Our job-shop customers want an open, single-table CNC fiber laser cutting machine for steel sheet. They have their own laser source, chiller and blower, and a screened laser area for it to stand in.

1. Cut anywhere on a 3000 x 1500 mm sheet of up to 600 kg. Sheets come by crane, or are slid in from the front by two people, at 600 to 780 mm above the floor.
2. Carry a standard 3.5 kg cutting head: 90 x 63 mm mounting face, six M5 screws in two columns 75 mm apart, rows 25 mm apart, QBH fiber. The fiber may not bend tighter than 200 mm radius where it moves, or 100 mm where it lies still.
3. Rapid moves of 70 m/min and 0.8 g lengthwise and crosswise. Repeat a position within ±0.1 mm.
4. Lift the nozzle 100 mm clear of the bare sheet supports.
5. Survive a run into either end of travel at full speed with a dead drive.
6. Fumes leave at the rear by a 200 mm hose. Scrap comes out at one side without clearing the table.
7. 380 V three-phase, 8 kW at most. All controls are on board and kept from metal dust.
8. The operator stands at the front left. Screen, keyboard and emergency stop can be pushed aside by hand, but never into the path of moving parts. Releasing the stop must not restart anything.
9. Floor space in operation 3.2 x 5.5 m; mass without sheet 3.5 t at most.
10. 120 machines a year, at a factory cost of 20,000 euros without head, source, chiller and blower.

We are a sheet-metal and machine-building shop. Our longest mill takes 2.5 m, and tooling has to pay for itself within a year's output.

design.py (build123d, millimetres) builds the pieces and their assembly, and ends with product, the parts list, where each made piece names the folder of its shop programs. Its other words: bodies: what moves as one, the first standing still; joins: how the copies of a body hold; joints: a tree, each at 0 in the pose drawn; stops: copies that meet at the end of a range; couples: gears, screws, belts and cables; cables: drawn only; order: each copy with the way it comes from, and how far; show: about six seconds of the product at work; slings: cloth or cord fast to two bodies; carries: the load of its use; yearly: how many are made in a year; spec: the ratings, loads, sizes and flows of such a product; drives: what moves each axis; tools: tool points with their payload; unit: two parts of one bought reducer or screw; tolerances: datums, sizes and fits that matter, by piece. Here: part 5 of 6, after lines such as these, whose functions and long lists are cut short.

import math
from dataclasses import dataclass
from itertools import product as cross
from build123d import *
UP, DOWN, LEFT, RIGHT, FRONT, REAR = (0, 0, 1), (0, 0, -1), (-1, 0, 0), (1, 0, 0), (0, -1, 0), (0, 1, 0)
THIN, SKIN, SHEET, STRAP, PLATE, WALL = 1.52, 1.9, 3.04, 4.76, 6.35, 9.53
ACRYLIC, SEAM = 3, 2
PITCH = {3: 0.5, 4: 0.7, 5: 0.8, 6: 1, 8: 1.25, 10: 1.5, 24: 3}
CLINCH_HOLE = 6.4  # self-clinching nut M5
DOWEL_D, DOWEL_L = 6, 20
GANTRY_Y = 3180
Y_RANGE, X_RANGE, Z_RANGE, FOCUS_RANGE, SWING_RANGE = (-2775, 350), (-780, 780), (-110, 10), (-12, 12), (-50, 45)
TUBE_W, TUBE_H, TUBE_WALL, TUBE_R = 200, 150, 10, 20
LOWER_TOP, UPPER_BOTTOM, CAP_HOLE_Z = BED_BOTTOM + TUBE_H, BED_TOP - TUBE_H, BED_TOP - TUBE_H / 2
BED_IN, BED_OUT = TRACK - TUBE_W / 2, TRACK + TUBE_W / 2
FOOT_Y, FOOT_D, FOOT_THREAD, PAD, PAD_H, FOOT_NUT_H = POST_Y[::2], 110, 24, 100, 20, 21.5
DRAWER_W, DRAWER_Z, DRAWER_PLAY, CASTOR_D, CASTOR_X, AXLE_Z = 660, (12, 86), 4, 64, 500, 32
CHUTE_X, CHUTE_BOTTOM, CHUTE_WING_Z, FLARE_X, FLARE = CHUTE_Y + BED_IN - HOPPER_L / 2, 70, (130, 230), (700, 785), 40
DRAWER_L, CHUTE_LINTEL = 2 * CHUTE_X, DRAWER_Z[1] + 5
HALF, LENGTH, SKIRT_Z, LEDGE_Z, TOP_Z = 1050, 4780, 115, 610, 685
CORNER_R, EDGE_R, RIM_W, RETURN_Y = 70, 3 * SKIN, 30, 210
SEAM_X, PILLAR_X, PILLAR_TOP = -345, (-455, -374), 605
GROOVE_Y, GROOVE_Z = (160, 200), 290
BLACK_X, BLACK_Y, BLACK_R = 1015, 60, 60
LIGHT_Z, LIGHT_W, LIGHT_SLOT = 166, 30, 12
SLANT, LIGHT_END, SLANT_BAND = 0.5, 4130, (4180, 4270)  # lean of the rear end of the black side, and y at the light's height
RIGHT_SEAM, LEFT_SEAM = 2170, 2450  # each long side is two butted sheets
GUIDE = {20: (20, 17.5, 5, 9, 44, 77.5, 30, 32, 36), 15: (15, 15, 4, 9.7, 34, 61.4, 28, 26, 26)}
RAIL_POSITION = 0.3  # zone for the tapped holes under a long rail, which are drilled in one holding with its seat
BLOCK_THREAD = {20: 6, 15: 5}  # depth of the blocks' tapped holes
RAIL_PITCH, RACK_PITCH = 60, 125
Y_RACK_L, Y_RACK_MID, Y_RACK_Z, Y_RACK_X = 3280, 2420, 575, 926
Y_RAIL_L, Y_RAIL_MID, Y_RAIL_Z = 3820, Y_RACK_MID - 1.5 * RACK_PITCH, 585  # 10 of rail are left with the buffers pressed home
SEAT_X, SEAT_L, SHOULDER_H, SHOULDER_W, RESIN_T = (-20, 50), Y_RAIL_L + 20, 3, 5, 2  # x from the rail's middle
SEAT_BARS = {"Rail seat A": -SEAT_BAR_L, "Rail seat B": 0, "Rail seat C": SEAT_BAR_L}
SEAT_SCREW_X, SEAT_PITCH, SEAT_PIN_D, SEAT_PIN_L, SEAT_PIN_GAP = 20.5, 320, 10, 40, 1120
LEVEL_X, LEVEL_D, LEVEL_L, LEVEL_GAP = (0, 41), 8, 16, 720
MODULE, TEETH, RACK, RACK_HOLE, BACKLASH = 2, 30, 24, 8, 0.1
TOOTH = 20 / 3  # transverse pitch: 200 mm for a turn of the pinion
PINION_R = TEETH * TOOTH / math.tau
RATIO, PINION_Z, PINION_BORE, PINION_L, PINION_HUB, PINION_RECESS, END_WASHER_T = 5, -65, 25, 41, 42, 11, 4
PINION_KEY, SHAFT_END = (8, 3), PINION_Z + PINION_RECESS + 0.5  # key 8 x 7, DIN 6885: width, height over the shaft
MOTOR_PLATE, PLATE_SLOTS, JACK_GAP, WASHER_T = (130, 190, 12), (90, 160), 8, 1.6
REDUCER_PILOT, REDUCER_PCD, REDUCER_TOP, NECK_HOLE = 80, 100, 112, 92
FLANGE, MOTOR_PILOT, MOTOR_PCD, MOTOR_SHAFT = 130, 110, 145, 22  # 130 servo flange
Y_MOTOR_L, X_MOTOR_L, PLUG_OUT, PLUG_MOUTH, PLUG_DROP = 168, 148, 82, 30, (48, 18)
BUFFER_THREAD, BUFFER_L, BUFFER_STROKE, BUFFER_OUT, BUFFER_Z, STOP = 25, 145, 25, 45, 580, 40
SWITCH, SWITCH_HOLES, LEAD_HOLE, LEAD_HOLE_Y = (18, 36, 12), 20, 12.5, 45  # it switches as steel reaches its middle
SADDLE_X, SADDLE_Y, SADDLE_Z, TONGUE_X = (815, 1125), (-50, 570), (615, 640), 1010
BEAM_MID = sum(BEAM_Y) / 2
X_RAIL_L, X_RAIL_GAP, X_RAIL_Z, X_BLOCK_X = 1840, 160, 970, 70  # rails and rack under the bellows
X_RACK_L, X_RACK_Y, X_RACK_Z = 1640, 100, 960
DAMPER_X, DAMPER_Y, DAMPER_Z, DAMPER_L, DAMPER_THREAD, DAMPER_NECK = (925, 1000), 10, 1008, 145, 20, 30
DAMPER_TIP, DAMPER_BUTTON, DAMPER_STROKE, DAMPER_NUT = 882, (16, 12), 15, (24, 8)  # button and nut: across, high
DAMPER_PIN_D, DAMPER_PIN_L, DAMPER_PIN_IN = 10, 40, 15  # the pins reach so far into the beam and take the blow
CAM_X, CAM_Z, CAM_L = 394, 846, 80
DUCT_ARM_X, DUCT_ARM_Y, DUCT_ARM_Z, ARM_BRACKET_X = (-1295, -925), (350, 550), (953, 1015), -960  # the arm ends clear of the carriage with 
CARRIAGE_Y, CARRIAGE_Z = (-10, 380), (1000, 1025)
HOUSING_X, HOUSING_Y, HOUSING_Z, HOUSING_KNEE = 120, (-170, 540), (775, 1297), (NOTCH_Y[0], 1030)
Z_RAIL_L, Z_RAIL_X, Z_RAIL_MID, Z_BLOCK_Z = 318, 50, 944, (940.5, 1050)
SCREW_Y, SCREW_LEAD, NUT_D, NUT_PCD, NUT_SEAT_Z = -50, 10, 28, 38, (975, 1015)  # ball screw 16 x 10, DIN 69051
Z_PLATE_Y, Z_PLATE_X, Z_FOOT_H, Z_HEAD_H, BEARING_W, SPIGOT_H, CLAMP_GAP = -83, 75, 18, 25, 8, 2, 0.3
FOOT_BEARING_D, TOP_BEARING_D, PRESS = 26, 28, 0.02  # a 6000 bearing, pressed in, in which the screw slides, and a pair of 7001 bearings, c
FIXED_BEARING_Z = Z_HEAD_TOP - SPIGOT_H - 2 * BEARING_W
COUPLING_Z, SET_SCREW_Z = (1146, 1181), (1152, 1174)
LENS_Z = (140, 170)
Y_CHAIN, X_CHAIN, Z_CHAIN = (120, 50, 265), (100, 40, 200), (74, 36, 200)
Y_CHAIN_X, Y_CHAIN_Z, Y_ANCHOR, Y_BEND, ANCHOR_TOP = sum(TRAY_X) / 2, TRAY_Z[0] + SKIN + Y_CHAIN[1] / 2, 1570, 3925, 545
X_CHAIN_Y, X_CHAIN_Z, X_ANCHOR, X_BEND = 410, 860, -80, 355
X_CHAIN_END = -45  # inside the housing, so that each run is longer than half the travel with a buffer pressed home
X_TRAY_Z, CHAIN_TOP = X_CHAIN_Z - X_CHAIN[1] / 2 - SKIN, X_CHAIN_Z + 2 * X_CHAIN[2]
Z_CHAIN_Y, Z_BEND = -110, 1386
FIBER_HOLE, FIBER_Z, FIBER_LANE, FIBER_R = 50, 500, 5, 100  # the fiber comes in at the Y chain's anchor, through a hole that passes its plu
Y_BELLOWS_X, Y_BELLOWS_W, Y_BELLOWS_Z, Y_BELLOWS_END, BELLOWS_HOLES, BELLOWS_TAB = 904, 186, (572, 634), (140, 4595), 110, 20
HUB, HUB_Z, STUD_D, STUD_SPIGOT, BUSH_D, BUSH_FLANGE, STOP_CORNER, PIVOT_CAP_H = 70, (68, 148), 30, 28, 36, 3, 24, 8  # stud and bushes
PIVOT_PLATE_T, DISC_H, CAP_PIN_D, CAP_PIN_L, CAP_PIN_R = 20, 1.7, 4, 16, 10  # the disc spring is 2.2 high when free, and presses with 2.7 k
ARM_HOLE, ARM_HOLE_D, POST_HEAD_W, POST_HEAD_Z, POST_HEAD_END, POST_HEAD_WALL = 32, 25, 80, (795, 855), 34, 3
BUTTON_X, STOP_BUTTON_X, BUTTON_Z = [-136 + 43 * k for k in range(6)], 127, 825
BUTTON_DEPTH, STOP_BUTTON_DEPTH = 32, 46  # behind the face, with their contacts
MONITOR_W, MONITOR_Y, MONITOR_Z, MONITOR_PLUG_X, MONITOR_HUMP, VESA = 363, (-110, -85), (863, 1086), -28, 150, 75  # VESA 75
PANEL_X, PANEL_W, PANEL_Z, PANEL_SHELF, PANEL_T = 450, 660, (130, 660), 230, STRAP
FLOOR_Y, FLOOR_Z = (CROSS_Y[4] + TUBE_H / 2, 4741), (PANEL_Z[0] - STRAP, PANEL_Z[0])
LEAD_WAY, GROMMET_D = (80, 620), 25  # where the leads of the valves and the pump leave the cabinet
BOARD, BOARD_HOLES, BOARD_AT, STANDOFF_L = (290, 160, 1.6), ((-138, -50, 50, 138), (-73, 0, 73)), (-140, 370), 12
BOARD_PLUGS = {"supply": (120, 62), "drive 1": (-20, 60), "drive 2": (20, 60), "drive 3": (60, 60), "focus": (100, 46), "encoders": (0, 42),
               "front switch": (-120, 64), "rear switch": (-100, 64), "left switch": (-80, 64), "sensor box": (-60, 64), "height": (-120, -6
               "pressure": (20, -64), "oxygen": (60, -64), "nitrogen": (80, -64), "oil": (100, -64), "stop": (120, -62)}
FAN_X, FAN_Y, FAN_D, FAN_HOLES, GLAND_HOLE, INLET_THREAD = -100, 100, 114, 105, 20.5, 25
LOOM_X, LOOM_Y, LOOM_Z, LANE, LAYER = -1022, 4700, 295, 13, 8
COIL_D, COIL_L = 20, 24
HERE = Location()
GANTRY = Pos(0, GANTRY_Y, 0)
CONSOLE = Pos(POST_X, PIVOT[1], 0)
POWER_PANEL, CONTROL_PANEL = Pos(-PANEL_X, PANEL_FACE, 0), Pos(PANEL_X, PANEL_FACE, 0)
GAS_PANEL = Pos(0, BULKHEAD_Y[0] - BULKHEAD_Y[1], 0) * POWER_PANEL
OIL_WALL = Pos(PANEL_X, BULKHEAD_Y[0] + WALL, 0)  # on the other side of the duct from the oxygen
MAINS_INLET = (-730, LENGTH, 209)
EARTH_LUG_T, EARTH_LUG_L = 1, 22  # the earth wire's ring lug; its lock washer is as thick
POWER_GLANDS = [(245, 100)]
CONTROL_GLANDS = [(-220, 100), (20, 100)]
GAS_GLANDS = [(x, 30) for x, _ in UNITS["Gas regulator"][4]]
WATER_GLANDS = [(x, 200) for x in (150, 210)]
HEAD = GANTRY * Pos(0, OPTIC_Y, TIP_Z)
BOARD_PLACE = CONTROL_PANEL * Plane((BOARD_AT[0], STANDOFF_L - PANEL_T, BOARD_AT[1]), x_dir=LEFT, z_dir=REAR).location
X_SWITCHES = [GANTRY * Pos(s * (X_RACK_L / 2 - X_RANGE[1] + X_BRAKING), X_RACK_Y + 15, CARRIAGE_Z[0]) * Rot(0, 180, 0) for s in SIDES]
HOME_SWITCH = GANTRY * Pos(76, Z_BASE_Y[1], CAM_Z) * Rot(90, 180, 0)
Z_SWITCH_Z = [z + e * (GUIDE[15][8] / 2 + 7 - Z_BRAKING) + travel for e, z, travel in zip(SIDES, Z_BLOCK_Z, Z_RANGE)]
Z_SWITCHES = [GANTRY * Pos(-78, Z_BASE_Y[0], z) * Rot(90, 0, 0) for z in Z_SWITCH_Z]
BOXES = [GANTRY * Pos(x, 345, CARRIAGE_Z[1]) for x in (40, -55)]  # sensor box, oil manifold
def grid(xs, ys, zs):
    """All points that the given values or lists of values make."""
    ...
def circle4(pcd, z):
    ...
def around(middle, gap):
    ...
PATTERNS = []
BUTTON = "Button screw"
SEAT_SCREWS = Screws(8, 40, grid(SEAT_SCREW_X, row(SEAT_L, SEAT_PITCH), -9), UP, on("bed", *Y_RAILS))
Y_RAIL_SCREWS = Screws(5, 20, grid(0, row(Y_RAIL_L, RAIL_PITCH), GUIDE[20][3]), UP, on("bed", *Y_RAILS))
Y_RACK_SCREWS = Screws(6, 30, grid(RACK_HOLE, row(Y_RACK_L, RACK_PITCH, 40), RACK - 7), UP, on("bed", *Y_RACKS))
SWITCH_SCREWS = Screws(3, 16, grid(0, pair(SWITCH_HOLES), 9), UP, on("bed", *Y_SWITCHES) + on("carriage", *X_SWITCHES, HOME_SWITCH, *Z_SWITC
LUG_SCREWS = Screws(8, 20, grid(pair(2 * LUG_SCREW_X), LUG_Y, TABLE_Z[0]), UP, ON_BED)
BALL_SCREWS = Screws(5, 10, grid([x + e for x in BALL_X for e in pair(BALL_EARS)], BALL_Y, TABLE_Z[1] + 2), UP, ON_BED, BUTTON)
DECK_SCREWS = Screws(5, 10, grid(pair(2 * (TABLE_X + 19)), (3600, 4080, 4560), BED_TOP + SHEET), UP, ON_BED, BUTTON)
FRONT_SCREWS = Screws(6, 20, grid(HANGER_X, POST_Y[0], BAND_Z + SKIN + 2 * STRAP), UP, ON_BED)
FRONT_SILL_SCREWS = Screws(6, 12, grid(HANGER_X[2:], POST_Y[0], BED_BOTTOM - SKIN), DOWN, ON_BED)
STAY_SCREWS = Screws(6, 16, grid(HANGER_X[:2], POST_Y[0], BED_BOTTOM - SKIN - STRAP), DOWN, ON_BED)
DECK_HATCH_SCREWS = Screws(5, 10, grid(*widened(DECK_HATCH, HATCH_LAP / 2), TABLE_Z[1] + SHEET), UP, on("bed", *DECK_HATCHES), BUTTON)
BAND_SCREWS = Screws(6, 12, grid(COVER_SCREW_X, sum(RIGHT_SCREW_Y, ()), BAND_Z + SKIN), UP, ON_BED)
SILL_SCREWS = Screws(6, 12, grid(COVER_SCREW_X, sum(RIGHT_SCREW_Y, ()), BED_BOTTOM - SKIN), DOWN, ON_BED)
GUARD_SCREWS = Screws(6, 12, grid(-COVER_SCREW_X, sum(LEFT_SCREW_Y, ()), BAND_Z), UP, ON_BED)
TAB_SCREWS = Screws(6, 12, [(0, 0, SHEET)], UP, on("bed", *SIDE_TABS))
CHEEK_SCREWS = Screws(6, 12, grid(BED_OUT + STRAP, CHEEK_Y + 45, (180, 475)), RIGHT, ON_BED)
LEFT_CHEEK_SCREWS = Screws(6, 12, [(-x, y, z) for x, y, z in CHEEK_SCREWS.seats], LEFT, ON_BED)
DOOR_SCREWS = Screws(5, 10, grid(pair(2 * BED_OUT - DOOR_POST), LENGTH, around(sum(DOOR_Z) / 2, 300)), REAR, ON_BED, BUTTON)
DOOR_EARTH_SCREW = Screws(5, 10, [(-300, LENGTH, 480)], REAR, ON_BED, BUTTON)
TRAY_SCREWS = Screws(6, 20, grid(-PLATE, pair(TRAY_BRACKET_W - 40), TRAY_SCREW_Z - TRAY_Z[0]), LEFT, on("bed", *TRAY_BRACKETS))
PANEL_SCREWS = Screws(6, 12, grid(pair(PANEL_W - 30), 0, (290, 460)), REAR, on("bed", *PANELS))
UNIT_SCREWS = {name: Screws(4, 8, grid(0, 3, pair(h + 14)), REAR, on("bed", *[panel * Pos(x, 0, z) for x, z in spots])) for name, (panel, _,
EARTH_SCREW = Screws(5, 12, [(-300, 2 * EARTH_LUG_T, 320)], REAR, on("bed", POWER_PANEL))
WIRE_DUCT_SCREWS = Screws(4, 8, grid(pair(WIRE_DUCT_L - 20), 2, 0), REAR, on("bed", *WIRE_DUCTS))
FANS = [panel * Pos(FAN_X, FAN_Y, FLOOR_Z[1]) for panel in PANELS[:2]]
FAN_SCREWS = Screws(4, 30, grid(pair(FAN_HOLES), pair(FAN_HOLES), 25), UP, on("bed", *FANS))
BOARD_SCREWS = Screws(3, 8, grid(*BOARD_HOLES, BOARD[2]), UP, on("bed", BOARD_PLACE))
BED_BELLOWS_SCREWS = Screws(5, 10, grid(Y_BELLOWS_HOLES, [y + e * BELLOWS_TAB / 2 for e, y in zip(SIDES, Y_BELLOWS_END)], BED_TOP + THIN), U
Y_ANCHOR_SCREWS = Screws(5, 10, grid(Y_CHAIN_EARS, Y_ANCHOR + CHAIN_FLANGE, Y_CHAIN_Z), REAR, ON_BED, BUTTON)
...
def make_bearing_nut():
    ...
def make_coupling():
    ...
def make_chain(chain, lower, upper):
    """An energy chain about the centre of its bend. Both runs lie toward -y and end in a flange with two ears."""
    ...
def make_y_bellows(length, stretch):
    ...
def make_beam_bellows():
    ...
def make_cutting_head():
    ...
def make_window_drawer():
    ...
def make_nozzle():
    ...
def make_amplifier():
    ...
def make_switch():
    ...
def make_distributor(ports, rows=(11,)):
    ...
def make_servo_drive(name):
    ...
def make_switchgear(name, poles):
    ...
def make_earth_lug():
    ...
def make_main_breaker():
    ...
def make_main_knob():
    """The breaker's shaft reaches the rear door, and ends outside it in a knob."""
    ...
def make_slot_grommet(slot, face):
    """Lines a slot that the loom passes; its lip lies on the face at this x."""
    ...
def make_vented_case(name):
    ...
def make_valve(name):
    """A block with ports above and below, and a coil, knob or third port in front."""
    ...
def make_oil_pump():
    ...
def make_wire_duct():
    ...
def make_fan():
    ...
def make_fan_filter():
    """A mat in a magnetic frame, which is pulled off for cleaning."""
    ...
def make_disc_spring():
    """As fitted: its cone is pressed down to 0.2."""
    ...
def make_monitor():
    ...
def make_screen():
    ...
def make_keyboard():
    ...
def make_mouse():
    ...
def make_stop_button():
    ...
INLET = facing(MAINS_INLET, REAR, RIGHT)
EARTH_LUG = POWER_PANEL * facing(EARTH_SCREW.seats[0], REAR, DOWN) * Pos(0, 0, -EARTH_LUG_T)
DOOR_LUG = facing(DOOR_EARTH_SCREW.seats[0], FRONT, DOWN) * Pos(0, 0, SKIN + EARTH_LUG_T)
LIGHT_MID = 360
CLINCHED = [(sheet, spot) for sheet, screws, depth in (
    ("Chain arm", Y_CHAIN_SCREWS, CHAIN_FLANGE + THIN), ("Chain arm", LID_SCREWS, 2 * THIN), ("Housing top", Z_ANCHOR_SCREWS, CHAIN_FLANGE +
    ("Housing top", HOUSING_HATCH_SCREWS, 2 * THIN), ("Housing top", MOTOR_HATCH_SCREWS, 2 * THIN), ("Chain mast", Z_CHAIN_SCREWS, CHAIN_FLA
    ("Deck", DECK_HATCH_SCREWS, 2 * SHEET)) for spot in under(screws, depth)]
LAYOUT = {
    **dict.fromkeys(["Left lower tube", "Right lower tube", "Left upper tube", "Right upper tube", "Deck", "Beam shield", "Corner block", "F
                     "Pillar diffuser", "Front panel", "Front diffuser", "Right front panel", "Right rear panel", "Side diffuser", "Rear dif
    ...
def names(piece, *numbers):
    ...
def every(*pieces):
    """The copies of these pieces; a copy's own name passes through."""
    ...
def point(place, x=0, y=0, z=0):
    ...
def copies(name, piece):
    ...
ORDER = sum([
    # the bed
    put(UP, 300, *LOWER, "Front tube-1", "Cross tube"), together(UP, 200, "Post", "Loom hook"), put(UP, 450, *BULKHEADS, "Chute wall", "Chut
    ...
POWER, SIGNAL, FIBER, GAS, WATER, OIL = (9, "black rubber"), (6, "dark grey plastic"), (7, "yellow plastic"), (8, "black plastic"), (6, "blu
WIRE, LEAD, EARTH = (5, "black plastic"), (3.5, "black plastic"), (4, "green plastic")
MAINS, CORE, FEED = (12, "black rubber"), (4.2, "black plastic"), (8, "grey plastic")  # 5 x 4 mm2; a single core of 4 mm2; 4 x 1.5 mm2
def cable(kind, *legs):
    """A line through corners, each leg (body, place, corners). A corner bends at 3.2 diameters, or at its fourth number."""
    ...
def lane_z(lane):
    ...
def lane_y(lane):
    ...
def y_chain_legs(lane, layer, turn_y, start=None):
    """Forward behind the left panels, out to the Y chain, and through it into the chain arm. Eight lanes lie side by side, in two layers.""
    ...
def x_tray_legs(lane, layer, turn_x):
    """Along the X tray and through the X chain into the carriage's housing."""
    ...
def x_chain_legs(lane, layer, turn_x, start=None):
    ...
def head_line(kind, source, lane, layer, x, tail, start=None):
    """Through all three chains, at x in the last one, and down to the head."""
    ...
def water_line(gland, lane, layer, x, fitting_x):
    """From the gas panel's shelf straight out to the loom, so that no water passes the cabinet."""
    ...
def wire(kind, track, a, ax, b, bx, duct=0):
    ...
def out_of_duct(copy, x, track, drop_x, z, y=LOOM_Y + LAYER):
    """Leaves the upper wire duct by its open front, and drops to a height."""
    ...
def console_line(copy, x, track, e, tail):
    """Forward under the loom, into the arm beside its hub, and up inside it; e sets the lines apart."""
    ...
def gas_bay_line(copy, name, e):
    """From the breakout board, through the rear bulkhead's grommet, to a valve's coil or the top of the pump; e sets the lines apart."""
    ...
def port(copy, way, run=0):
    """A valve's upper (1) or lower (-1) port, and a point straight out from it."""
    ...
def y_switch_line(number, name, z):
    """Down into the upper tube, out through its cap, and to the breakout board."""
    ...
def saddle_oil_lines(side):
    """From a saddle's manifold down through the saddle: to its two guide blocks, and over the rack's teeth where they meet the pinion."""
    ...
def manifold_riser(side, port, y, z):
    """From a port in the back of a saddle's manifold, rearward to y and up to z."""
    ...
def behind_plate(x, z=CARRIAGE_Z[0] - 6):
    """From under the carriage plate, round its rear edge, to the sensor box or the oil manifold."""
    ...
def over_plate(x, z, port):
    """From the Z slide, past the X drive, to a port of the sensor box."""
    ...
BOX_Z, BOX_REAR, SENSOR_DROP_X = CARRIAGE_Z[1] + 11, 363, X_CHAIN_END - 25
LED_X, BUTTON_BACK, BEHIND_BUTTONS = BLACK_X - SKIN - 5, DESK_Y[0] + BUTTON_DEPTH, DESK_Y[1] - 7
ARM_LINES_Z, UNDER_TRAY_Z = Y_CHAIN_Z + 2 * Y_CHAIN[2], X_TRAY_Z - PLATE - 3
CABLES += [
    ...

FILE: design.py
    water_line(WATER_GLANDS[0], 1, -LAYER, 5, 21), water_line(WATER_GLANDS[1], 3, LAYER, -23, -21),
    head_line(GAS, [("bed", GAS_PANEL, grid(0, (60 + COIL_L, 180), lane_z(1)))], 1, LAYER, -11, [(-11, 24, 425), (47, 24, 370), *grid(47, 0, (300, 124))], point(GAS_PANEL, y=180).Y),
    head_line(SIGNAL, out_of_duct("Focus driver-1", 0, 12, -125, lane_z(2)), 2, -LAYER, -11, [(0, 47, 400), (0, 33, 350), (0, 33, 256)]),
    head_line(SIGNAL, out_of_duct("Height controller-1", 20, 13, -145, lane_z(3)), 3, -LAYER, -23, [(-42, 40, 400), (-42, 0, 300), (-42, 0, 217)]),
    cable(LEAD, ("ram", HEAD, grid(-42, 0, (132, 80)))),
    cable(SIGNAL, *out_of_duct("Breakout board-1", "sensor box", 1, -165, lane_z(5)), *x_chain_legs(5, -LAYER, SENSOR_DROP_X),
          ("carriage", GANTRY, [(SENSOR_DROP_X, lane_y(5), 1100), *grid(BOXES[0].position.X + 10, (420, BOX_REAR), BOX_Z)])),
    cable(OIL, ("bed", OIL_WALL, [*grid(0, (130, 400), 540), *grid(-650, 400, (540, lane_z(5)))]), *y_chain_legs(5, 0, lane_y(6), point(OIL_WALL, y=400).Y),
          ("gantry", GANTRY, manifold_riser(-1, 1, lane_y(6), ARM_LINES_Z)[::-1])),
    cable(OIL, ("gantry", GANTRY, [*manifold_riser(-1, 0, lane_y(6), X_CHAIN_Z), (X_ANCHOR - 200, lane_y(6), X_CHAIN_Z), (X_ANCHOR - 100, lane_y(5), X_CHAIN_Z)]),
          *x_tray_legs(5, 0, BOXES[1].position.X), ("carriage", GANTRY, grid(BOXES[1].position.X, (lane_y(5), BOX_REAR), BOX_Z))),
    cable(OIL, ("gantry", GANTRY, manifold_riser(-1, -1, X_CHAIN_Y, UNDER_TRAY_Z) + manifold_riser(1, -1, X_CHAIN_Y, UNDER_TRAY_Z)[::-1])),
    *saddle_oil_lines(-1), *saddle_oil_lines(1),
    cable(OIL, ("carriage", GANTRY, [(-75, BEAM_MID + (X_RAIL_GAP + GUIDE[20][4]) / 2, 985), *behind_plate(-75, 985)])),
    *[cable(LEAD, ("carriage", switch, grid(0, (SWITCH[1] / 2, 50), 6)), ("carriage", GANTRY, [(x, 190, CARRIAGE_Z[0] - 6), *behind_plate(x)])) for switch, x in zip(X_SWITCHES, (12, 27))],
    cable(LEAD, ("carriage", HOME_SWITCH, grid(0, (SWITCH[1] / 2, CARRIAGE_Z[0] - 6 - CAM_Z), 6)), ("carriage", GANTRY, [*[(x, y, CARRIAGE_Z[0] - 6) for x, y in ((21, 0), (21, 95), (34, 125), (34, 165), (21, 190))], *behind_plate(21)])),
    cable(LEAD, ("carriage", Z_SWITCHES[0], [(0, SWITCH[1] / 2, 6), (0, 40, 6), (-5, 90, 19), (-5, 1158 - Z_SWITCH_Z[0], 19)]), ("carriage", GANTRY, over_plate(-83, 1158, 40))),
    cable(LEAD, ("carriage", Z_SWITCHES[1], grid(0, (SWITCH[1] / 2, 1145 - Z_SWITCH_Z[1]), 6)), ("carriage", GANTRY, over_plate(-78, 1145, 30))),
    y_switch_line(0, "front switch", CAP_HOLE_Z - 2), y_switch_line(1, "rear switch", CAP_HOLE_Z + 2), y_switch_line(2, "left switch", CAP_HOLE_Z),
    cable(MAINS, ("bed", INLET, [(0, 0, 0)]), ("bed", POWER_PANEL, [(MAINS_INLET[0] + PANEL_X, y, z) for y, z in ((110, MAINS_INLET[2]), (110, 380), (50, 450), (50, 550))])),
    cable(EARTH, ("bed", INLET, [(0, 0, 0), (0, 0, -40)]), ("bed", EARTH_LUG, [(EARTH_LUG_L + 20, 0, 40), *grid((EARTH_LUG_L + 20, EARTH_LUG_L - 6), 0, 3.5)])),
    cable(EARTH, ("bed", POWER_PANEL, [(260, 68, 590), (260, 230, 590), (260, 230, 410)]), ("bed", DOOR_LUG, grid((70, EARTH_LUG_L - 6), 0, 3.5))),
    cable(SIGNAL, ("bed", POWER_PANEL, [(10, 115, 590), (10, 172, 590), *grid(POWER_GLANDS[0][0], 172, (590, 260)), *grid(*POWER_GLANDS[0], (200, FLOOR_Z[0] - 10))])),
    *[cable(SIGNAL, ("bed", BOARD_PLACE, grid(*BOARD_PLUGS[name], (BOARD[2], 93))), ("bed", CONTROL_PANEL, grid(*gland, (230, FLOOR_Z[0] - 10)))) for name, gland in zip(("laser", "chiller"), CONTROL_GLANDS)],
    *[wire(CORE, track, "Main breaker-1", 20, "Mains filter-1", -20) for track in (17, 14, 11, 2)],
    *[wire(CORE, track, a, x, b, -20) for a, x, b in (("Mains filter-1", 20, "Contactor-1"), ("Contactor-1", 0, "Drive breaker-1")) for track in (17, 14, 11)],
    *[wire(CORE, track, "Mains filter-1", 0, "Control breaker-1", -10) for track in (15, 12)], wire(WIRE, 15, "Control breaker-1", 10, "Power supply-1", -20),
    *[wire(FEED, track, "Drive breaker-1", 20, drive, -20) for track, drive in zip((16, 13, 10, 7), every("Servo drive", "Z servo drive"))],
    *[wire(LEAD, track, "Safety relay-1", -20, "Contactor-1", 20) for track in (2, 5)],  # the coil, and the mirror contact that the relay watches
    *[wire(CORE, track, "Power supply-1", 20, "Terminal strip-1", -60) for track in (16, 13)],  # plus and minus, ahead of the fuses
    wire(LEAD, 2, "Terminal strip-1", -40, "Safety relay-1", 20), wire(WIRE, 1, "Safety relay-1", 0, "Breakout board-1", "stop"),
    wire(WIRE, 17, "Terminal strip-1", 40, "Computer-1", -100), wire(WIRE, 10, "Terminal strip-1", 40, "Breakout board-1", "supply"), wire(LEAD, 16, "Terminal strip-1", 20, "Focus driver-1", -20),
    wire(LEAD, 15, "Terminal strip-1", 0, "Height controller-1", -20), wire(WIRE, 4, "Computer-1", 60, "Breakout board-1", "computer"), wire(WIRE, 7, "Computer-1", 40, "Breakout board-1", "encoders"),
    wire(WIRE, 14, "Computer-1", 100, "Height controller-1", 40), wire(WIRE, 4, "Breakout board-1", "height", "Height controller-1", -20, duct=1),
    wire(WIRE, 11, "Height controller-1", -40, "Z servo drive-1", 20), wire(WIRE, 10, "Breakout board-1", "focus", "Focus driver-1", 20),
    *[wire(WIRE, 3 + k, "Breakout board-1", f"drive {k + 1}", f"Servo drive-{k + 1}", 20) for k in range(3)],
    console_line("Safety relay-1", 0, 7, 7.5, [*grid((7.5, STOP_BUTTON_X - 27), BUTTON_BACK + 8, BUTTON_Z + 19), (STOP_BUTTON_X - 8, BUTTON_BACK + 8, BUTTON_Z + 6)]),
    console_line("Safety relay-1", 20, 6, 2.5, [(2.5, BEHIND_BUTTONS, BUTTON_Z + 9), *grid(BUTTON_X[-1], (BEHIND_BUTTONS, BUTTON_BACK), BUTTON_Z)]),
    console_line("Computer-1", -80, 9, -2.5, grid(BUTTON_X[3], (BEHIND_BUTTONS, BUTTON_BACK), BUTTON_Z)),
    console_line("Computer-1", -60, 8, -7.5, grid(MONITOR_PLUG_X, BEHIND_BUTTONS, (BUTTON_Z - 10, (sum(MONITOR_Z) - MONITOR_HUMP) / 2))),
    *[cable(LEAD, ("console", CONSOLE, grid((a + 7, b - 7), BUTTON_BACK - 4, BUTTON_Z))) for a, b in zip(BUTTON_X, BUTTON_X[1:-1])],
    *[gas_bay_line(copy, name, 4.5 * (k - 1.5)) for k, (copy, name) in enumerate(zip(every("Oil pump", "Gas valve", "Proportional valve"), ("oil", "nitrogen", "oxygen", "pressure")))],
    *[cable(GAS, ("bed", GAS_PANEL, grid(x, y, zs))) for x, y in GAS_GLANDS for zs in ((PANEL_Z[0] - 10, 185), (315, 385))],
    cable(GAS, ("bed", HERE, [*port("Gas valve-2", 1, 65), *port("Proportional valve-1", 1, 50)[::-1]])),
    cable(GAS, ("bed", HERE, [port("Proportional valve-1", -1)[0], port("Shuttle valve-1", 1)[0]])),
    cable(GAS, ("bed", HERE, port("Gas valve-1", 1, 65)), ("bed", GAS_PANEL, [*grid(GAS_GLANDS[0][0], 130, (520, 233)), (0, 130, 233)]), ("bed", HERE, port("Shuttle valve-1", -1, 50)[::-1])),
    *[cable(LEAD, *out_of_duct("Terminal strip-1", -20, 6, point(fan).X + 50, FLOOR_Z[1] + 25, point(fan).Y + 40)) for fan in FANS],
    cable(LEAD, *out_of_duct("Terminal strip-1", 40, 2, 760, LOOM_Z, LOOM_Y), ("bed", HERE, [(LED_X, LOOM_Y, LOOM_Z), (LED_X, 4400, LOOM_Z), (LED_X, 4300, LIGHT_Z), (LED_X, LIGHT_END - 20, LIGHT_Z)])),
    cable(LEAD, ("bed", HERE, grid(LED_X, around(RIGHT_SEAM, 40), LIGHT_Z))),
    cable(LEAD, ("bed", HERE, [(LED_X, RETURN_Y + 20, LIGHT_Z), (LED_X, BLACK_Y + 7, LIGHT_Z, BLACK_R - 7), (BLACK_X - BLACK_R - 20, BLACK_Y + 7, LIGHT_Z)])),
    cable(LEAD, ("bed", HERE, [(PILLAR_X[1] + 20, BLACK_Y + 7, LIGHT_Z), *[(sum(PILLAR_X) / 2, y, z) for y, z in ((BLACK_Y + 7, LIGHT_Z), (40, 145), (7, 145), (7, LIGHT_MID - 190))]])),
    cable(LEAD, ("bed", HERE, [(LED_X, LIGHT_END - 20, LIGHT_Z - 8), (LED_X, *slanted(LIGHT_END, LIGHT_Z - 8)), (LED_X, *slanted(LIGHT_END, LIGHT_MID - 170))])),
]

if __name__ == "__main__":
    assembly = Compound(children=[
        *copies("Left lower tube", make_lower_side_tube(-1)),  # Left lower tube
        *copies("Right lower tube", make_lower_side_tube(1)),  # Right lower tube
        *copies("Left upper tube", make_upper_side_tube(-1)),  # Left upper tube
        *copies("Right upper tube", make_upper_side_tube(1)),  # Right upper tube
        *copies("Front tube", make_front_tube()),  # Front tube
        *copies("Cross tube", make_cross_tube()),  # Cross tube
        *copies("Post", make_post()),  # Post
        *copies("Tube cap", make_tube_cap()),  # Tube cap
        *copies("Front bulkhead", make_bulkhead(rear=False)),  # Front bulkhead
        *copies("Rear bulkhead", make_bulkhead(rear=True)),  # Rear bulkhead
        *copies("Cabinet floor", make_cabinet_floor()),  # Cabinet floor
        *copies("Loom hook", make_loom_hook()),  # Loom hook
        *copies("Foot pad", make_foot_pad()),  # Foot pad
        *copies("Stop block", make_stop_block()),  # Stop block
        *copies("Boss", make_boss()),  # Boss
        *copies("Tray block", make_tray_block()),  # Tray block
        *copies("Fume duct", make_fume_duct()),  # Fume duct
        *copies("Duct cap", make_duct_cap()),  # Duct cap
        *copies("Hopper side", make_hopper_plate(HOPPER_MOUTH[1])),  # Hopper side
        *copies("Hopper intake", make_hopper_plate(HOPPER_MOUTH[1], intake=True)),  # Hopper intake
        *copies("Hopper end", make_hopper_plate(HOPPER_MOUTH[0])),  # Hopper end
        *copies("Chute wall", brushed(make_chute_wall(), SHEET)),  # Chute wall
        *copies("Chute end", brushed(make_chute_end(CHUTE_LINTEL), SHEET)),  # Chute end
        *copies("Drawer stop", brushed(make_chute_end(CHUTE_BOTTOM), SHEET)),  # Drawer stop
        *copies("Scrap drawer", brushed(make_scrap_drawer(), SHEET)),  # Scrap drawer
        *copies("Drawer handle", make_drawer_handle()),  # Drawer handle
        *copies("Pivot spacer", make_pivot_spacer()),  # Pivot spacer
        *copies("Pivot plate", make_pivot_plate()),  # Pivot plate
        *copies("Pivot stud", make_pivot_stud()),  # Pivot stud
        *copies("Table side", make_table_side()),  # Table side
        *copies("Table front", make_table_end(front=True)),  # Table front
        *copies("Table rear", make_table_end(front=False)),  # Table rear
        *copies("Bearer", make_bearer()),  # Bearer
        *copies("Bearer shield", make_bearer_shield()),  # Bearer shield
        *copies("Table lug", make_table_lug()),  # Table lug
        *copies("Slotted bar", make_slotted_bar()),  # Slotted bar
        *copies("Rail seat A", make_rail_seat("Rail seat A")),  # Rail seat A
        *copies("Rail seat B", make_rail_seat("Rail seat B")),  # Rail seat B
        *copies("Rail seat C", make_rail_seat("Rail seat C")),  # Rail seat C
        *copies("Seat resin", make_seat_resin()),  # Seat resin
        *copies("Seat pin", make_round(0, (SEAT_PIN_D, SEAT_PIN_L))),  # Seat pin
        *copies("Levelling screw", make_set_screw(LEVEL_D, LEVEL_L)),  # Levelling screw
        *copies("Slat", make_slat()),  # Slat
        *copies("Beam shield", make_beam_shield()),  # Beam shield
        *copies("Striker", make_striker()),  # Striker
        *copies("Jack block", make_jack_block()),  # Jack block
        *copies("Home cam", make_home_cam()),  # Home cam
        *copies("Deck", brushed(make_deck(), SHEET)),  # Deck
        *copies("Deck rib", make_deck_rib()),  # Deck rib
        *copies("Deck hatch", brushed(make_deck_hatch(), SHEET)),  # Deck hatch
        *copies("Corner block", brushed(make_corner_block())),  # Corner block
        *copies("Corner rim", brushed(make_rim(-1, SEAM_X - SEAM, GROOVE_Y[0]))),  # Corner rim
        *copies("Corner sill", brushed(make_rim(-1, PILLAR_X[0] - SEAM, GROOVE_Y[1]))),  # Corner sill
        *copies("Fascia", brushed(make_fascia())),  # Fascia
        *copies("Fascia rim", brushed(make_rim(1, SEAM_X, RETURN_Y - 20))),  # Fascia rim
        *copies("Front guard strip", make_guard_strip(rear=False)),  # Front guard strip
        *copies("Rear guard strip", make_guard_strip(rear=True)),  # Rear guard strip
        *copies("Housing hatch", brushed(make_housing_hatch(), THIN)),  # Housing hatch
        *copies("Motor hatch", brushed(make_motor_hatch(), THIN)),  # Motor hatch
        *copies("Left front panel", brushed(make_left_front_panel())),  # Left front panel
        *copies("Left rear panel", brushed(make_left_rear_panel())),  # Left rear panel
        *copies("Side tab", make_side_tab()),  # Side tab
        *copies("Rear cap", brushed(make_rear_cap())),  # Rear cap
        *copies("Cap end", brushed(make_cap_end())),  # Cap end
        *copies("Rear skirt", brushed(make_rear_skirt())),  # Rear skirt
        *copies("Rear door", brushed(make_rear_door())),  # Rear door
        *copies("Front tray", brushed(make_y_tray(front=True))),  # Front tray
        *copies("Rear tray", brushed(make_y_tray(front=False))),  # Rear tray
        *copies("Anchor hood", brushed(make_anchor_hood())),  # Anchor hood
        *copies("X tray", brushed(make_x_tray())),  # X tray
        *copies("Chain arm", brushed(make_chain_arm(), THIN)),  # Chain arm
        *copies("Chain arm lid", brushed(make_chain_arm_lid(), THIN)),  # Chain arm lid
        *copies("Left end cap", brushed(make_left_end_cap(), THIN)),  # Left end cap
        *copies("Right end cap", brushed(make_right_end_cap(), THIN)),  # Right end cap
        *copies("Left housing cheek", brushed(make_housing_cheek(-1), THIN)),  # Left housing cheek
        *copies("Right housing cheek", brushed(make_housing_cheek(1), THIN)),  # Right housing cheek
        *copies("Housing top", brushed(make_housing_top(), THIN)),  # Housing top
        *copies("Button box", brushed(make_button_box())),  # Button box
        *copies("Fascia hanger", make_fascia_hanger()),  # Fascia hanger
        *copies("Sill stay", brushed(make_sill_stay(), STRAP)),  # Sill stay
        *copies("Console plate", brushed(make_console_plate(), STRAP)),  # Console plate
        *copies("Shelf runner", make_shelf_runner()),  # Shelf runner
        *copies("Carriage anchor", make_chain_anchor(X_CHAIN, HOUSING_Z[1] - THIN - CHAIN_TOP - X_CHAIN[1] / 2)),  # Carriage anchor
        *copies("Rear cheek", make_rear_cheek()),  # Rear cheek
        *copies("Door post", make_door_post()),  # Door post
        *copies("Tray bracket", brushed(make_tray_bracket(), PLATE)),  # Tray bracket
        *copies("Beam bracket", brushed(make_beam_bracket(), PLATE)),  # Beam bracket
        *copies("Y anchor", make_chain_anchor(Y_CHAIN)),  # Y anchor
        *copies("X anchor", make_chain_anchor(X_CHAIN)),  # X anchor
        *copies("Front band", brushed(make_front_band())),  # Front band
        *copies("Soffit", make_soffit()),  # Soffit
        *copies("Light pillar", brushed(make_light_pillar())),  # Light pillar
        *copies("Side band", brushed(make_side_band(rear=False))),  # Side band
        *copies("Rear band", brushed(make_side_band(rear=True))),  # Rear band
        *copies("Slant band", make_slant_band()),  # Slant band
        *copies("Quarter panel", brushed(make_quarter_panel())),  # Quarter panel
        *copies("Shroud", brushed(make_shroud(), THIN)),  # Shroud
        *copies("Shroud lid", brushed(make_shroud_lid(), THIN)),  # Shroud lid
        *copies("Z hood", brushed(make_z_hood(), THIN)),  # Z hood
        *copies("Shroud foot", make_shroud_foot()),  # Shroud foot
        *copies("Front panel", brushed(make_front_panel())),  # Front panel
        *copies("Panel angle", make_panel_angle()),  # Panel angle
        *copies("Right front panel", brushed(make_right_panel(rear=False))),  # Right front panel
        *copies("Right rear panel", brushed(make_right_panel(rear=True))),  # Right rear panel
        *copies("Pillar diffuser", make_pillar_diffuser()),  # Pillar diffuser
        *copies("Front diffuser", make_front_diffuser()),  # Front diffuser
        *copies("Side diffuser", make_side_diffuser()),  # Side diffuser
        *copies("Rear diffuser", make_rear_diffuser()),  # Rear diffuser
        *copies("Power panel", make_panel(POWER_PANEL)),  # Power panel
        *copies("Control panel", make_panel(CONTROL_PANEL)),  # Control panel
        *copies("Gas panel", brushed(make_panel(GAS_PANEL), PANEL_T)),  # Gas panel
        *copies("Chain mast", make_chain_mast()),  # Chain mast
        *copies("Left saddle", make_left_saddle()),  # Left saddle
        *copies("Right saddle", make_right_saddle()),  # Right saddle
        *copies("Leg", make_leg()),  # Leg
        *copies("Beam", make_beam()),  # Beam
        *copies("Damper bracket", make_damper_bracket()),  # Damper bracket
        *copies("Motor plate", make_motor_plate()),  # Motor plate
        *copies("Carriage plate", make_carriage_plate()),  # Carriage plate
        *copies("Z base", make_z_base()),  # Z base
        *copies("Gusset", make_gusset()),  # Gusset
        *copies("Z foot plate", make_z_foot_plate()),  # Z foot plate
        *copies("Z top plate", make_z_top_plate()),  # Z top plate
        *copies("Z motor mount", make_z_motor_mount()),  # Z motor mount
        *copies("Nut seat", make_nut_seat()),  # Nut seat
        *copies("Ram", make_ram()),  # Ram
        *copies("Arm hub", make_arm_hub()),  # Arm hub
        *copies("Arm", make_arm()),  # Arm
        *copies("Post head", make_post_head()),  # Post head
        *copies("Post cap", make_post_cap()),  # Post cap
        *copies("Pivot cap", make_pivot_cap()),  # Pivot cap
        *copies("Breakout board", make_breakout_board()),  # Breakout board
        *copies("Foot", make_foot()),  # Foot
        *copies("Foot nut", make_nut(FOOT_THREAD, 36, FOOT_NUT_H)),  # Foot nut
        *copies("Castor", make_round(-14, (8, 0), (20, 4), (CASTOR_D, 24))),  # Castor
        *copies("Castor nut", make_nut(8, 13, 6.8)),  # Castor nut
        *copies("Ball unit", make_ball_unit()),  # Ball unit
        *copies("Door pull", make_door_pull()),  # Door pull
        *copies("Front LED bar", make_led_bar(1290)),  # Front LED bar
        *copies("Side LED bar", make_led_bar(1920)),  # Side LED bar
        *copies("Short LED bar", make_led_bar(380)),  # Short LED bar
        *copies("Y rail", make_rail(20, Y_RAIL_L, Y_RAIL_SCREWS)),  # Y rail
        *copies("X rail", make_rail(20, X_RAIL_L, X_RAIL_SCREWS)),  # X rail
        *copies("Z rail", make_rail(15, Z_RAIL_L, Z_RAIL_SCREWS)),  # Z rail
        *copies("Guide block", make_guide_block(20)),  # Guide block
        *copies("Z block", make_guide_block(15)),  # Z block
        *copies("Y rack", make_rack(Y_RACK_L, Y_RACK_SCREWS)),  # Y rack
        *copies("X rack", make_rack(X_RACK_L, X_RACK_SCREWS)),  # X rack
        *copies("Pinion", make_pinion()),  # Pinion
        *copies("Pinion washer", make_round(0, (32, END_WASHER_T), bore=8.4)),  # Pinion washer
        *copies("Jack nut", make_nut(6, 10, 3.2)),  # Jack nut

        *copies("Plate washer", make_round(0, (16, WASHER_T), bore=8.4)),  # Plate washer
        *copies("Reducer", make_reducer()),  # Reducer
        *copies("Reducer output", make_reducer_output()),  # Reducer output
        *copies("Reducer input", make_reducer_input()),  # Reducer input
        *copies("Y motor", make_motor(Y_MOTOR_L)),  # Y motor
        *copies("Y rotor", make_motor_rotor(Y_MOTOR_L)),  # Y rotor
        *copies("X motor", make_motor(X_MOTOR_L)),  # X motor
        *copies("X rotor", make_motor_rotor(X_MOTOR_L)),  # X rotor
        *copies("Z motor", make_z_motor()),  # Z motor
        *copies("Z rotor", make_z_rotor()),  # Z rotor
        *copies("Ball screw", make_ball_screw()),  # Ball screw
        *copies("Ball nut", make_ball_nut()),  # Ball nut
        *copies("Coupling", make_coupling()),  # Coupling
        *copies("Set screw", make_set_screw(4, 8)),  # Set screw
        *copies("Bearing nut", make_bearing_nut()),  # Bearing nut
        *copies("Top bearing outer", make_round(0, (TOP_BEARING_D, BEARING_W), bore=17.14)),  # Top bearing outer
        *copies("Top bearing inner", make_round(0, (17.1, BEARING_W), bore=12)),  # Top bearing inner
        *copies("Foot bearing outer", make_round(0, (FOOT_BEARING_D, BEARING_W), bore=15.14)),  # Foot bearing outer
        *copies("Foot bearing inner", make_round(0, (15.1, BEARING_W), bore=10)),  # Foot bearing inner
        *copies("Circlip", make_circlip()),  # Circlip
        *copies("Y buffer", make_y_buffer()),  # Y buffer
        *copies("Y buffer nut", make_nut(BUFFER_THREAD, 32, 8)),  # Y buffer nut
        *copies("X buffer", make_x_buffer()),  # X buffer
        *copies("X buffer nut", make_nut(DAMPER_THREAD, *DAMPER_NUT)),  # X buffer nut
        *copies("Damper pin", make_round(0, (DAMPER_PIN_D, DAMPER_PIN_L))),  # Damper pin
        *copies("Z buffer", make_round(-8, (4, 0), (12, 10))),  # Z buffer
        *copies("Switch", make_switch()),  # Switch
        *copies("Z switch", make_switch()),  # Z switch
        *copies("Sensor box", make_distributor(5)),  # Sensor box
        *copies("Oil manifold", make_distributor(5, rows=(6, 16))),  # Oil manifold
        *copies("Saddle manifold", make_distributor(3)),  # Saddle manifold
        *copies("Cutting head", make_cutting_head()),  # Cutting head
        *copies("Lens cell", make_round(LENS_Z[0], (38, LENS_Z[1]))),  # Lens cell
        *copies("Window drawer", make_window_drawer()),  # Window drawer
        *copies("Ceramic ring", make_round(11, (26, 15), bore=14)),  # Ceramic ring
        *copies("Nozzle", make_nozzle()),  # Nozzle
        *copies("Height amplifier", make_amplifier()),  # Height amplifier
        *copies("Y chain", make_chain(Y_CHAIN, Y_BEND - Y_ANCHOR, Y_BEND - GANTRY_Y - DUCT_ARM_Y[1])),  # Y chain
        *copies("X chain", make_chain(X_CHAIN, X_BEND - X_ANCHOR, X_BEND - X_CHAIN_END)),  # X chain
        *copies("Z chain", make_chain(Z_CHAIN, Z_BEND - HOUSING_Z[1], Z_BEND - HOUSING_Z[1])),  # Z chain
        *copies("Front bellows", make_y_bellows(GANTRY_Y + SADDLE_Y[0] - Y_BELLOWS_END[0], Y_RANGE[1])),  # Front bellows
        *copies("Rear bellows", make_y_bellows(Y_BELLOWS_END[1] - GANTRY_Y - SADDLE_Y[1], -Y_RANGE[0])),  # Rear bellows
        *copies("Beam bellows", make_beam_bellows()),  # Beam bellows
        *copies("Main breaker", make_main_breaker()),  # Main breaker
        *copies("Main knob", make_main_knob()),  # Main knob
        *copies("Control breaker", make_switchgear("Control breaker", 2)),  # Control breaker
        *copies("Drive breaker", make_switchgear("Drive breaker", 3)),  # Drive breaker
        *copies("Earth nut", make_nut(5, 8, 4.7)),  # Earth nut
        *copies("Earth lug", make_earth_lug()),  # Earth lug
        *copies("Earth lock washer", make_round(0, (10, EARTH_LUG_T), bore=5.3)),  # Earth lock washer
        *copies("Mains filter", make_switchgear("Mains filter", 1)),  # Mains filter
        *copies("Contactor", make_switchgear("Contactor", 3)),  # Contactor
        *copies("Safety relay", make_switchgear("Safety relay", 2)),  # Safety relay
        *copies("Terminal strip", make_switchgear("Terminal strip", 16)),  # Terminal strip
        *copies("Power supply", make_vented_case("Power supply")),  # Power supply
        *copies("Computer", make_vented_case("Computer")),  # Computer
        *copies("Focus driver", make_vented_case("Focus driver")),  # Focus driver
        *copies("Height controller", make_switchgear("Height controller", 1)),  # Height controller
        *copies("Servo drive", make_servo_drive("Servo drive")),  # Servo drive
        *copies("Z servo drive", make_servo_drive("Z servo drive")),  # Z servo drive
        *copies("Gas regulator", make_valve("Gas regulator")),  # Gas regulator
        *copies("Gas valve", make_valve("Gas valve")),  # Gas valve
        *copies("Proportional valve", make_valve("Proportional valve")),  # Proportional valve
        *copies("Shuttle valve", make_valve("Shuttle valve")),  # Shuttle valve
        *copies("Oil pump", make_oil_pump()),  # Oil pump
        *copies("Wire duct", make_wire_duct()),  # Wire duct
        *copies("Fan", make_fan()),  # Fan
        *copies("Fan filter", make_fan_filter()),  # Fan filter
        *copies("Gland", make_round(-14, (20, 0), (27, 6), (22, 24), bore=10.2)),  # Gland
        *copies("Mains inlet", make_round(-14, (INLET_THREAD, 0), (38, 8), (44, 42), bore=12.2)),  # Mains inlet
        *copies("Inlet nut", make_nut(INLET_THREAD, 30, 5)),  # Inlet nut
        *copies("Fiber grommet", make_round(-6, (FIBER_HOLE, 0), (58, 2), bore=7)),  # Fiber grommet
        *copies("Feed grommet", make_slot_grommet(feed_slot, -HALF)),  # Feed grommet
        *copies("Loom grommet", make_slot_grommet(loom_window, -BED_OUT - STRAP)),  # Loom grommet
        *copies("Arm grommet", make_round(-9, (ARM_HOLE_D, 0), (31, 2), bore=21)),  # Arm grommet
        *copies("Lead grommet", make_round(-WALL, (GROMMET_D, 0), (31, 2), bore=19)),  # Lead grommet
        *copies("Switch grommet", make_round(-TUBE_WALL, (LEAD_HOLE, 0), (17, 2), bore=8)),  # Switch grommet
        *copies("Gland nut", make_nut(20, 24, 5)),  # Gland nut
        *copies("Standoff", make_round(0, (4.2, STANDOFF_L), bore=3)),  # Standoff
        *copies("Clinch nut", make_round(-0.9, (CLINCH_HOLE, 0), (8.7, 2), bore=5)),  # Clinch nut
        *copies("Dowel", make_round(0, (DOWEL_D, DOWEL_L))),  # Dowel
        *copies("Diamond pin", make_diamond_pin()),  # Diamond pin
        *copies("Friction bush", make_round(0, (46, BUSH_FLANGE), (BUSH_D + 3 * PRESS, 23), bore=STUD_D)),  # Friction bush
        *copies("Cap pin", make_round(0, (CAP_PIN_D, CAP_PIN_L))),  # Cap pin
        *copies("Disc spring", make_disc_spring()),  # Disc spring
        *copies("Monitor", make_monitor()),  # Monitor
        *copies("Screen", make_screen()),  # Screen
        *copies("Keyboard", make_keyboard()),  # Keyboard
        *copies("Mouse", make_mouse()),  # Mouse
        *copies("Push button", make_round(-BUTTON_DEPTH, (14, -10), (16, 0), (19, 2), (14, 4))),  # Push button
        *copies("Button nut", make_nut(16, 19, 3)),  # Button nut
        *copies("Stop collar", make_round(0, (46, 1), bore=22.3)),  # Stop collar
        *copies("Stop button", make_stop_button()),  # Stop button
        *copies("Stop button nut", make_nut(22, 27, 5)),  # Stop button nut
        *copies("Button screw M5x10", make_button_screw()),  # Button screw M5x10
        *copies("Screw M3x8", make_screw(3, 8)),  # Screw M3x8
        *copies("Screw M3x16", make_screw(3, 16)),  # Screw M3x16
        *copies("Screw M3x25", make_screw(3, 25)),  # Screw M3x25
        *copies("Screw M4x8", make_screw(4, 8)),  # Screw M4x8
        *copies("Screw M4x10", make_screw(4, 10)),  # Screw M4x10
        *copies("Screw M4x12", make_screw(4, 12)),  # Screw M4x12
        *copies("Screw M4x20", make_screw(4, 20)),  # Screw M4x20
        *copies("Screw M4x30", make_screw(4, 30)),  # Screw M4x30
        *copies("Screw M5x12", make_screw(5, 12)),  # Screw M5x12
        *copies("Screw M5x16", make_screw(5, 16)),  # Screw M5x16
        *copies("Screw M5x20", make_screw(5, 20)),  # Screw M5x20
        *copies("Screw M5x25", make_screw(5, 25)),  # Screw M5x25
        *copies("Screw M5x40", make_screw(5, 40)),  # Screw M5x40
        *copies("Screw M5x80", make_screw(5, 80)),  # Screw M5x80
        *copies("Screw M6x12", make_screw(6, 12)),  # Screw M6x12
        *copies("Screw M6x16", make_screw(6, 16)),  # Screw M6x16
        *copies("Screw M6x20", make_screw(6, 20)),  # Screw M6x20
        *copies("Screw M6x30", make_screw(6, 30)),  # Screw M6x30
        *copies("Screw M8x20", make_screw(8, 20)),  # Screw M8x20
        *copies("Screw M8x25", make_screw(8, 25)),  # Screw M8x25
        *copies("Screw M8x40", make_screw(8, 40)),  # Screw M8x40
        *copies("Screw M10x25", make_screw(10, 25)),  # Screw M10x25
        *copies("Screw M10x50", make_screw(10, 50)),  # Screw M10x50
        *copies("Screw M10x180", make_screw(10, 180)),  # Screw M10x180
    ])

# ================================================================ the product
S235, DC01, AL6061 = "mild steel S235", "steel DC01", "aluminium 6061-T6"
WHITE, SILVER, GREY, DARK, BLACK = "#eeede8 paint", "#c9cacc paint", "#8f9394 paint", "#525556 paint", "#151516 paint"
BED, TABLE, BARE = (S235, "#242526 paint"), (S235, DARK), (S235, "blackened steel")
GROUND = (S235, "steel")
HOT_ROLLED = (S235, "blackened steel")  # oiled mill scale
WHITE_STEEL, SILVER_STEEL, GREY_STEEL = (S235, WHITE), (S235, SILVER), (S235, GREY)
WHITE_SHEET, SILVER_SHEET, DARK_SHEET, BLACK_SHEET = (DC01, WHITE), (DC01, SILVER), (DC01, DARK), (DC01, BLACK)
ALLOY, BLACK_ALLOY = (AL6061, "aluminium"), (AL6061, "#2e2f30 paint")
DIFFUSER, PLATED, CIRCUIT = ("acrylic", "#00cdf2 plastic"), (S235, "zinc steel"), ("FR4", "green plastic")

GUIDE_20, GUIDE_15 = "linear guide HGR20 with HGH20CA blocks", "linear guide HGR15 with HGH15CA blocks"
RACK_SET = "ground helical rack and pinion set, module 2, 30 teeth, quality 6"
REDUCER = "planetary reducer 5:1, 3 arcmin, for a 130 flange"
Y_SERVO, X_SERVO = "AC servo motor 1.5 kW 2000 rpm 7.2 N m with 17-bit encoder", "AC servo motor 1 kW 2000 rpm 4.8 N m with 17-bit encoder"
Z_SERVO = "AC servo motor 400 W 3000 rpm 1.27 N m with brake and 17-bit encoder"
BALL_SCREW, TOP_BEARING = "ball screw SFU1610 with machined ends", "angular-contact ball bearing 7001"
BREAKER = "main switch and circuit breaker with rotary handle, four poles, 20 A"
DISPLAY = "16 inch monitor 24 V 15 W, VESA 75"
LASER_HEAD = "fiber cutting head, QBH, 100 / 150 mm lenses, with focus servo motor"


def made(style, *pieces):
    return {piece: {"folder": piece.lower().replace(" ", "_"), "material": style[0], "finish": style[1]} for piece in pieces}


def bought(what, material, finish, grams, threads=None, **more):
    return {"bought": what, "material": material, "finish": finish, "grams": grams, **({"threads": threads} if threads else {}), **more}


def thread(male, d, points, way, length, pitch=None):
    return [{"male": male, "d": d, "pitch": pitch or PITCH[d], "from": start, "to": list(Vector(start) + Vector(way) * length)} for start in points]


def joint(name, kind, parent, child, place, axis, **more):
    return {"name": name, "type": kind, "on": parent, "moves": child, "at": list(place.position), "axis": axis, **more}


def rail_tolerances(rails, holes):
    """The tapped holes under long rails are placed from the first rail's seat, its shoulder and its middle hole."""
    def at(rail, *spot):
        return [round(v, 2) for v in point(rail, *spot)]

    middle, inside = holes[len(holes) // 2], -GUIDE[20][2]
    datums = [(0, middle + RAIL_PITCH / 2, 0), (-GUIDE[20][0] / 2, middle, SHOULDER_H / 2), (0, middle, inside)]
    return {"general": "ISO 2768-mK", "datums": [at(rails[0], *spot) for spot in datums],
            "features": [{"at": at(rail, 0, y, inside), "position": RAIL_POSITION} for rail in rails for y in holes if y != middle]}


ORIGIN = [(0, 0, 0)]
BODIES = {}
for piece, standing in LAYOUT.items():
    for copy, (owner, _) in zip(names(piece), standing):
        BODIES.setdefault(owner, []).append(copy)
PUSH = 0.95 * RATIO / PINION_R * 1000  # newtons on the rack for one N m of the motor
RAPID = 2000 / 60 / RATIO * TEETH * TOOTH  # 80 m/min
Z_PUSH = 0.9 * math.tau / SCREW_LEAD * 1000

product = {
    "name": "CNC fiber laser cutting machine, open 3000 x 1500 table",
    "yearly": 120,
    "pieces": {
        **made(BED, "Left lower tube", "Right lower tube", "Left upper tube", "Right upper tube", "Front tube", "Cross tube", "Post", "Front bulkhead", "Loom hook", "Stop block", "Boss",
               "Tray block", "Fume duct", "Duct cap", "Hopper side", "Hopper intake", "Hopper end", "Scrap drawer", "Pivot spacer", "Pivot plate", "Pivot stud",
               "Rear bulkhead", "Tube cap", "Cabinet floor", "Chute wall", "Chute end", "Drawer stop", "Drawer handle"),
        **made(TABLE, "Table side", "Table front", "Table rear", "Bearer", "Table lug", "Slotted bar", "Deck rib"),
        **made(GROUND, *SEAT_BARS),
        **made(HOT_ROLLED, "Slat", "Beam shield", "Bearer shield"),
        **made(BARE, "Striker", "Jack block", "Home cam", "Shelf runner"),
        **made(DARK_SHEET, "Deck", "Deck hatch"),
        **made(WHITE_SHEET, "Corner block", "Corner rim", "Corner sill", "Fascia", "Fascia rim", "Front guard strip", "Rear guard strip", "Housing hatch", "Left front panel",
               "Left rear panel", "Side tab", "Rear cap", "Cap end", "Rear skirt", "Rear door", "Front tray", "Rear tray", "Anchor hood", "X tray", "Chain arm", "Chain arm lid",
               "Left end cap", "Right end cap", "Left housing cheek", "Right housing cheek", "Housing top", "Motor hatch", "Button box"),
        **made(WHITE_STEEL, "Fascia hanger", "Sill stay", "Console plate", "Carriage anchor", "Rear cheek", "Door post", "Tray bracket", "Beam bracket", "Y anchor", "X anchor"),
        **made(SILVER_SHEET, "Front band", "Soffit", "Light pillar", "Side band", "Rear band", "Slant band", "Quarter panel", "Shroud", "Shroud lid", "Z hood"),
        **made(SILVER_STEEL, "Shroud foot"),
        **made(BLACK_SHEET, "Front panel", "Panel angle", "Right front panel", "Right rear panel"),
        **made(DIFFUSER, "Pillar diffuser", "Front diffuser", "Side diffuser", "Rear diffuser"),
        **made(PLATED, "Power panel", "Control panel", "Gas panel", "Chain mast"),
        **made(BLACK_ALLOY, "Left saddle", "Right saddle", "Leg", "Beam", "Damper bracket"),
        **made(ALLOY, "Motor plate", "Carriage plate", "Z base", "Gusset", "Z foot plate", "Z top plate", "Z motor mount", "Nut seat", "Ram"),
        **made(GREY_STEEL, "Arm hub", "Arm", "Post head", "Post cap", "Pivot cap"),
        **made(CIRCUIT, "Breakout board"),
        "Foot pad": {**made(BED, "Foot pad")["Foot pad"], "threads": thread(False, FOOT_THREAD, ORIGIN, DOWN, PAD_H)},
        **{screws.piece: {"bought": f"{'ISO7380' if screws.kind == BUTTON else 'ISO4762'} M{screws.size}x{screws.length}"} for screws in PATTERNS},
        "Foot nut": {"bought": "ISO4032 M24"}, "Castor nut": {"bought": "ISO4032 M8"}, "Set screw": {"bought": "ISO4026 M4x8"}, "Dowel": {"bought": "ISO2338 6x20"},
        "Standoff": {"bought": "STANDOFF M3x12"}, "Clinch nut": {"bought": "CLINCH M5"}, "Earth nut": {"bought": "ISO4032 M5"}, "Plate washer": {"bought": "ISO7089 M8"},
        "Cap pin": {"bought": "ISO2338 4x16"}, "Disc spring": bought("disc spring DIN 2093, 28 x 10.2 x 1.5", "steel", "blackened steel", 6.3),
        "Jack nut": {"bought": "ISO4035 M6"}, "Seat pin": {"bought": f"ISO2338 {SEAT_PIN_D}x{SEAT_PIN_L}"}, "Levelling screw": {"bought": f"ISO4026 M{LEVEL_D}x{LEVEL_L}"},
        "Diamond pin": bought(f"diamond locating pin {DOWEL_D} x {DOWEL_L}, hardened, with a press-fit shank", "steel", "steel", 3.8),
        "Seat resin": bought("pourable epoxy chocking resin", "resin", "dark grey plastic", 830),
        "Door pull": bought("snap-in recessed pull 104 x 34", "PA6", "black plastic", 24),
        "Foot bearing outer": {"bought": "BEARING 6000"}, "Foot bearing inner": {"bought": "BEARING 6000"},
        "Circlip": bought("circlip DIN 471, 10 x 1", "spring steel", "blackened steel", 0.4, flexible=True),
        "Top bearing outer": bought(TOP_BEARING, "steel", "steel", 16), "Top bearing inner": bought(TOP_BEARING, "steel", "steel", 6),
        "Foot": bought("levelling foot M24, 110 across, 30 kN", "steel", "blackened steel", 2400, thread(True, FOOT_THREAD, [(0, 0, 46)], UP, 89)),
        "Castor": bought("low castor wheel 64 on an M8 stub axle, with its bearing", "PA6", "black plastic", 120, thread(True, 8, ORIGIN, DOWN, 14)),
        "Ball unit": bought("ball transfer unit 25.4, two-hole flange", "steel", "zinc steel", 180),
        "Front LED bar": bought("LED bar 24 V 12 W, cyan", "aluminium", "aluminium", 330), "Side LED bar": bought("LED bar 24 V 18 W, cyan", "aluminium", "aluminium", 490),
        "Short LED bar": bought("LED bar 24 V 4 W, cyan", "aluminium", "aluminium", 100),
        "Y rail": bought(GUIDE_20, "steel", "steel", 8440), "X rail": bought(GUIDE_20, "steel", "steel", 4070),
        "Guide block": bought(GUIDE_20, "steel", "steel", 300, thread(False, 5, block_holes(20), DOWN, BLOCK_THREAD[20])),
        "Z rail": bought(GUIDE_15, "steel", "steel", 460), "Z block": bought(GUIDE_15, "steel", "steel", 180, thread(False, 4, block_holes(15), DOWN, BLOCK_THREAD[15])),
        "Y rack": bought(RACK_SET, "steel", "steel", 13300), "X rack": bought(RACK_SET, "steel", "steel", 6650), "Pinion": bought(RACK_SET, "steel", "steel", 620),
        "Pinion washer": bought("shaft end washer 8.4 x 32 x 4", "steel", "blackened steel", 23),
        "Reducer": bought(REDUCER, "steel", "black paint", 3300, thread(False, 6, circle4(REDUCER_PCD, MOTOR_PLATE[2]), UP, 14) + thread(False, 8, circle4(MOTOR_PCD, REDUCER_TOP), DOWN, 18)),
        "Reducer output": bought(REDUCER, "steel", "steel", 1200, thread(False, 8, [(0, 0, SHAFT_END)], UP, 22)), "Reducer input": bought(REDUCER, "steel", "steel", 500),
        "Y motor": bought(Y_SERVO, "aluminium", "black paint", 5100), "Y rotor": bought(Y_SERVO, "steel", "steel", 2400),
        "X motor": bought(X_SERVO, "aluminium", "black paint", 4500), "X rotor": bought(X_SERVO, "steel", "steel", 1900),
        "Z motor": bought(Z_SERVO, "aluminium", "black paint", 1500), "Z rotor": bought(Z_SERVO, "steel", "steel", 450),
        "Ball screw": bought(BALL_SCREW, "steel", "steel", 520, thread(True, 12, [(0, 0, FIXED_BEARING_Z + 2 * BEARING_W - 1)], UP, 16, 1)), "Ball nut": bought(BALL_SCREW, "steel", "steel", 230),
        "Coupling": bought("backlash-free jaw coupling 30 x 35, bores 10 and 14", "aluminium", "aluminium", 50, thread(False, 4, grid(15, 0, SET_SCREW_Z), LEFT, 8)),
        "Bearing nut": bought("bearing lock nut M12x1", "steel", "blackened steel", 13, thread(False, 12, ORIGIN, UP, 12, 1)),
        # Two of these take the gantry's 285 J at 80 m/min, and the 160 J of the drives' peak thrust over their stroke.
        "Y buffer": bought("shock absorber M25x1.5, stroke 25, 250 J", "steel", "chrome", 390, thread(True, BUFFER_THREAD, [(0, 0, BUFFER_L)], DOWN, BUFFER_L - 12 - BUFFER_STROKE, 1.5)),
        "Y buffer nut": bought("lock nut M25x1.5", "steel", "blackened steel", 25, thread(False, BUFFER_THREAD, ORIGIN, UP, 8, 1.5)),
        "X buffer nut": bought("lock nut M20x1.5 for a shock absorber", "steel", "blackened steel", 12, thread(False, DAMPER_THREAD, ORIGIN, UP, DAMPER_NUT[1], 1.5)),
        "X buffer": bought("shock absorber M20x1.5, stroke 15, 80 J, in an emergency stop 120 J", "steel", "chrome", 240,
                           thread(True, DAMPER_THREAD, [(0, 0, DAMPER_L)], DOWN, DAMPER_L - DAMPER_BUTTON[1] - DAMPER_STROKE, 1.5)),
        "Damper pin": {"bought": f"ISO2338 {DAMPER_PIN_D}x{DAMPER_PIN_L}"},
        "Z buffer": bought("polyurethane buffer 12 x 10 with M4 stud", "TPU", "black rubber", 2.5, thread(True, 4, ORIGIN, DOWN, 8)),
        "Switch": bought("inductive proximity sensor 24 V, range 8 mm, with make and break outputs", "PBT-GF30", "orange plastic", 20),
        "Z switch": bought("inductive proximity sensor 24 V, side sensing, range 4 mm, normally closed", "PBT-GF30", "orange plastic", 20),
        "Sensor box": bought("sensor junction box, five M8 sockets", "PA6", "black plastic", 80), "Oil manifold": bought("oil metering manifold, ten outlets", "aluminium", "aluminium", 140),
        "Saddle manifold": bought("oil metering manifold, three outlets, with through ports", "aluminium", "aluminium", 130),
        "Cutting head": bought(LASER_HEAD, "aluminium", "dark grey paint", 3200, thread(False, 3, [(-32, y, z) for _, y, z in AMPLIFIER_SCREWS.seats], RIGHT, 7)),
        "Lens cell": bought(LASER_HEAD, "aluminium", "aluminium", 90), "Window drawer": bought(LASER_HEAD, "aluminium", "aluminium", 65),
        "Ceramic ring": bought(LASER_HEAD, "ceramic", "white plastic", 6), "Nozzle": bought(LASER_HEAD, "copper", "copper", 40),
        "Height amplifier": bought("capacitive height sensor amplifier", "aluminium", "aluminium", 90),
        "Y chain": bought("energy chain 120 x 50, R265, with end flanges", "PA6", "black plastic", 3200, flexible=True),
        "X chain": bought("energy chain 100 x 40, R200, with end flanges", "PA6", "black plastic", 1100, flexible=True),
        "Z chain": bought("energy chain 74 x 36, R200, with end flanges", "PA6", "black plastic", 520, flexible=True),
        "Front bellows": bought("pleated flame-proof cloth bellows 186 wide, front, with end frames", "fabric", "black fabric", 1500),
        "Rear bellows": bought("pleated flame-proof cloth bellows 186 wide, rear, with end frames", "fabric", "black fabric", 900),
        "Beam bellows": bought("pleated flame-proof cloth bellows 236 wide, with end frames", "fabric", "black fabric", 800),
        "Main breaker": bought(BREAKER, "PA6", "light grey plastic", 440), "Main knob": bought(BREAKER, "PA6", "red plastic", 40),
        "Mains filter": bought("three-phase mains filter 20 A", "steel", "zinc steel", 900),
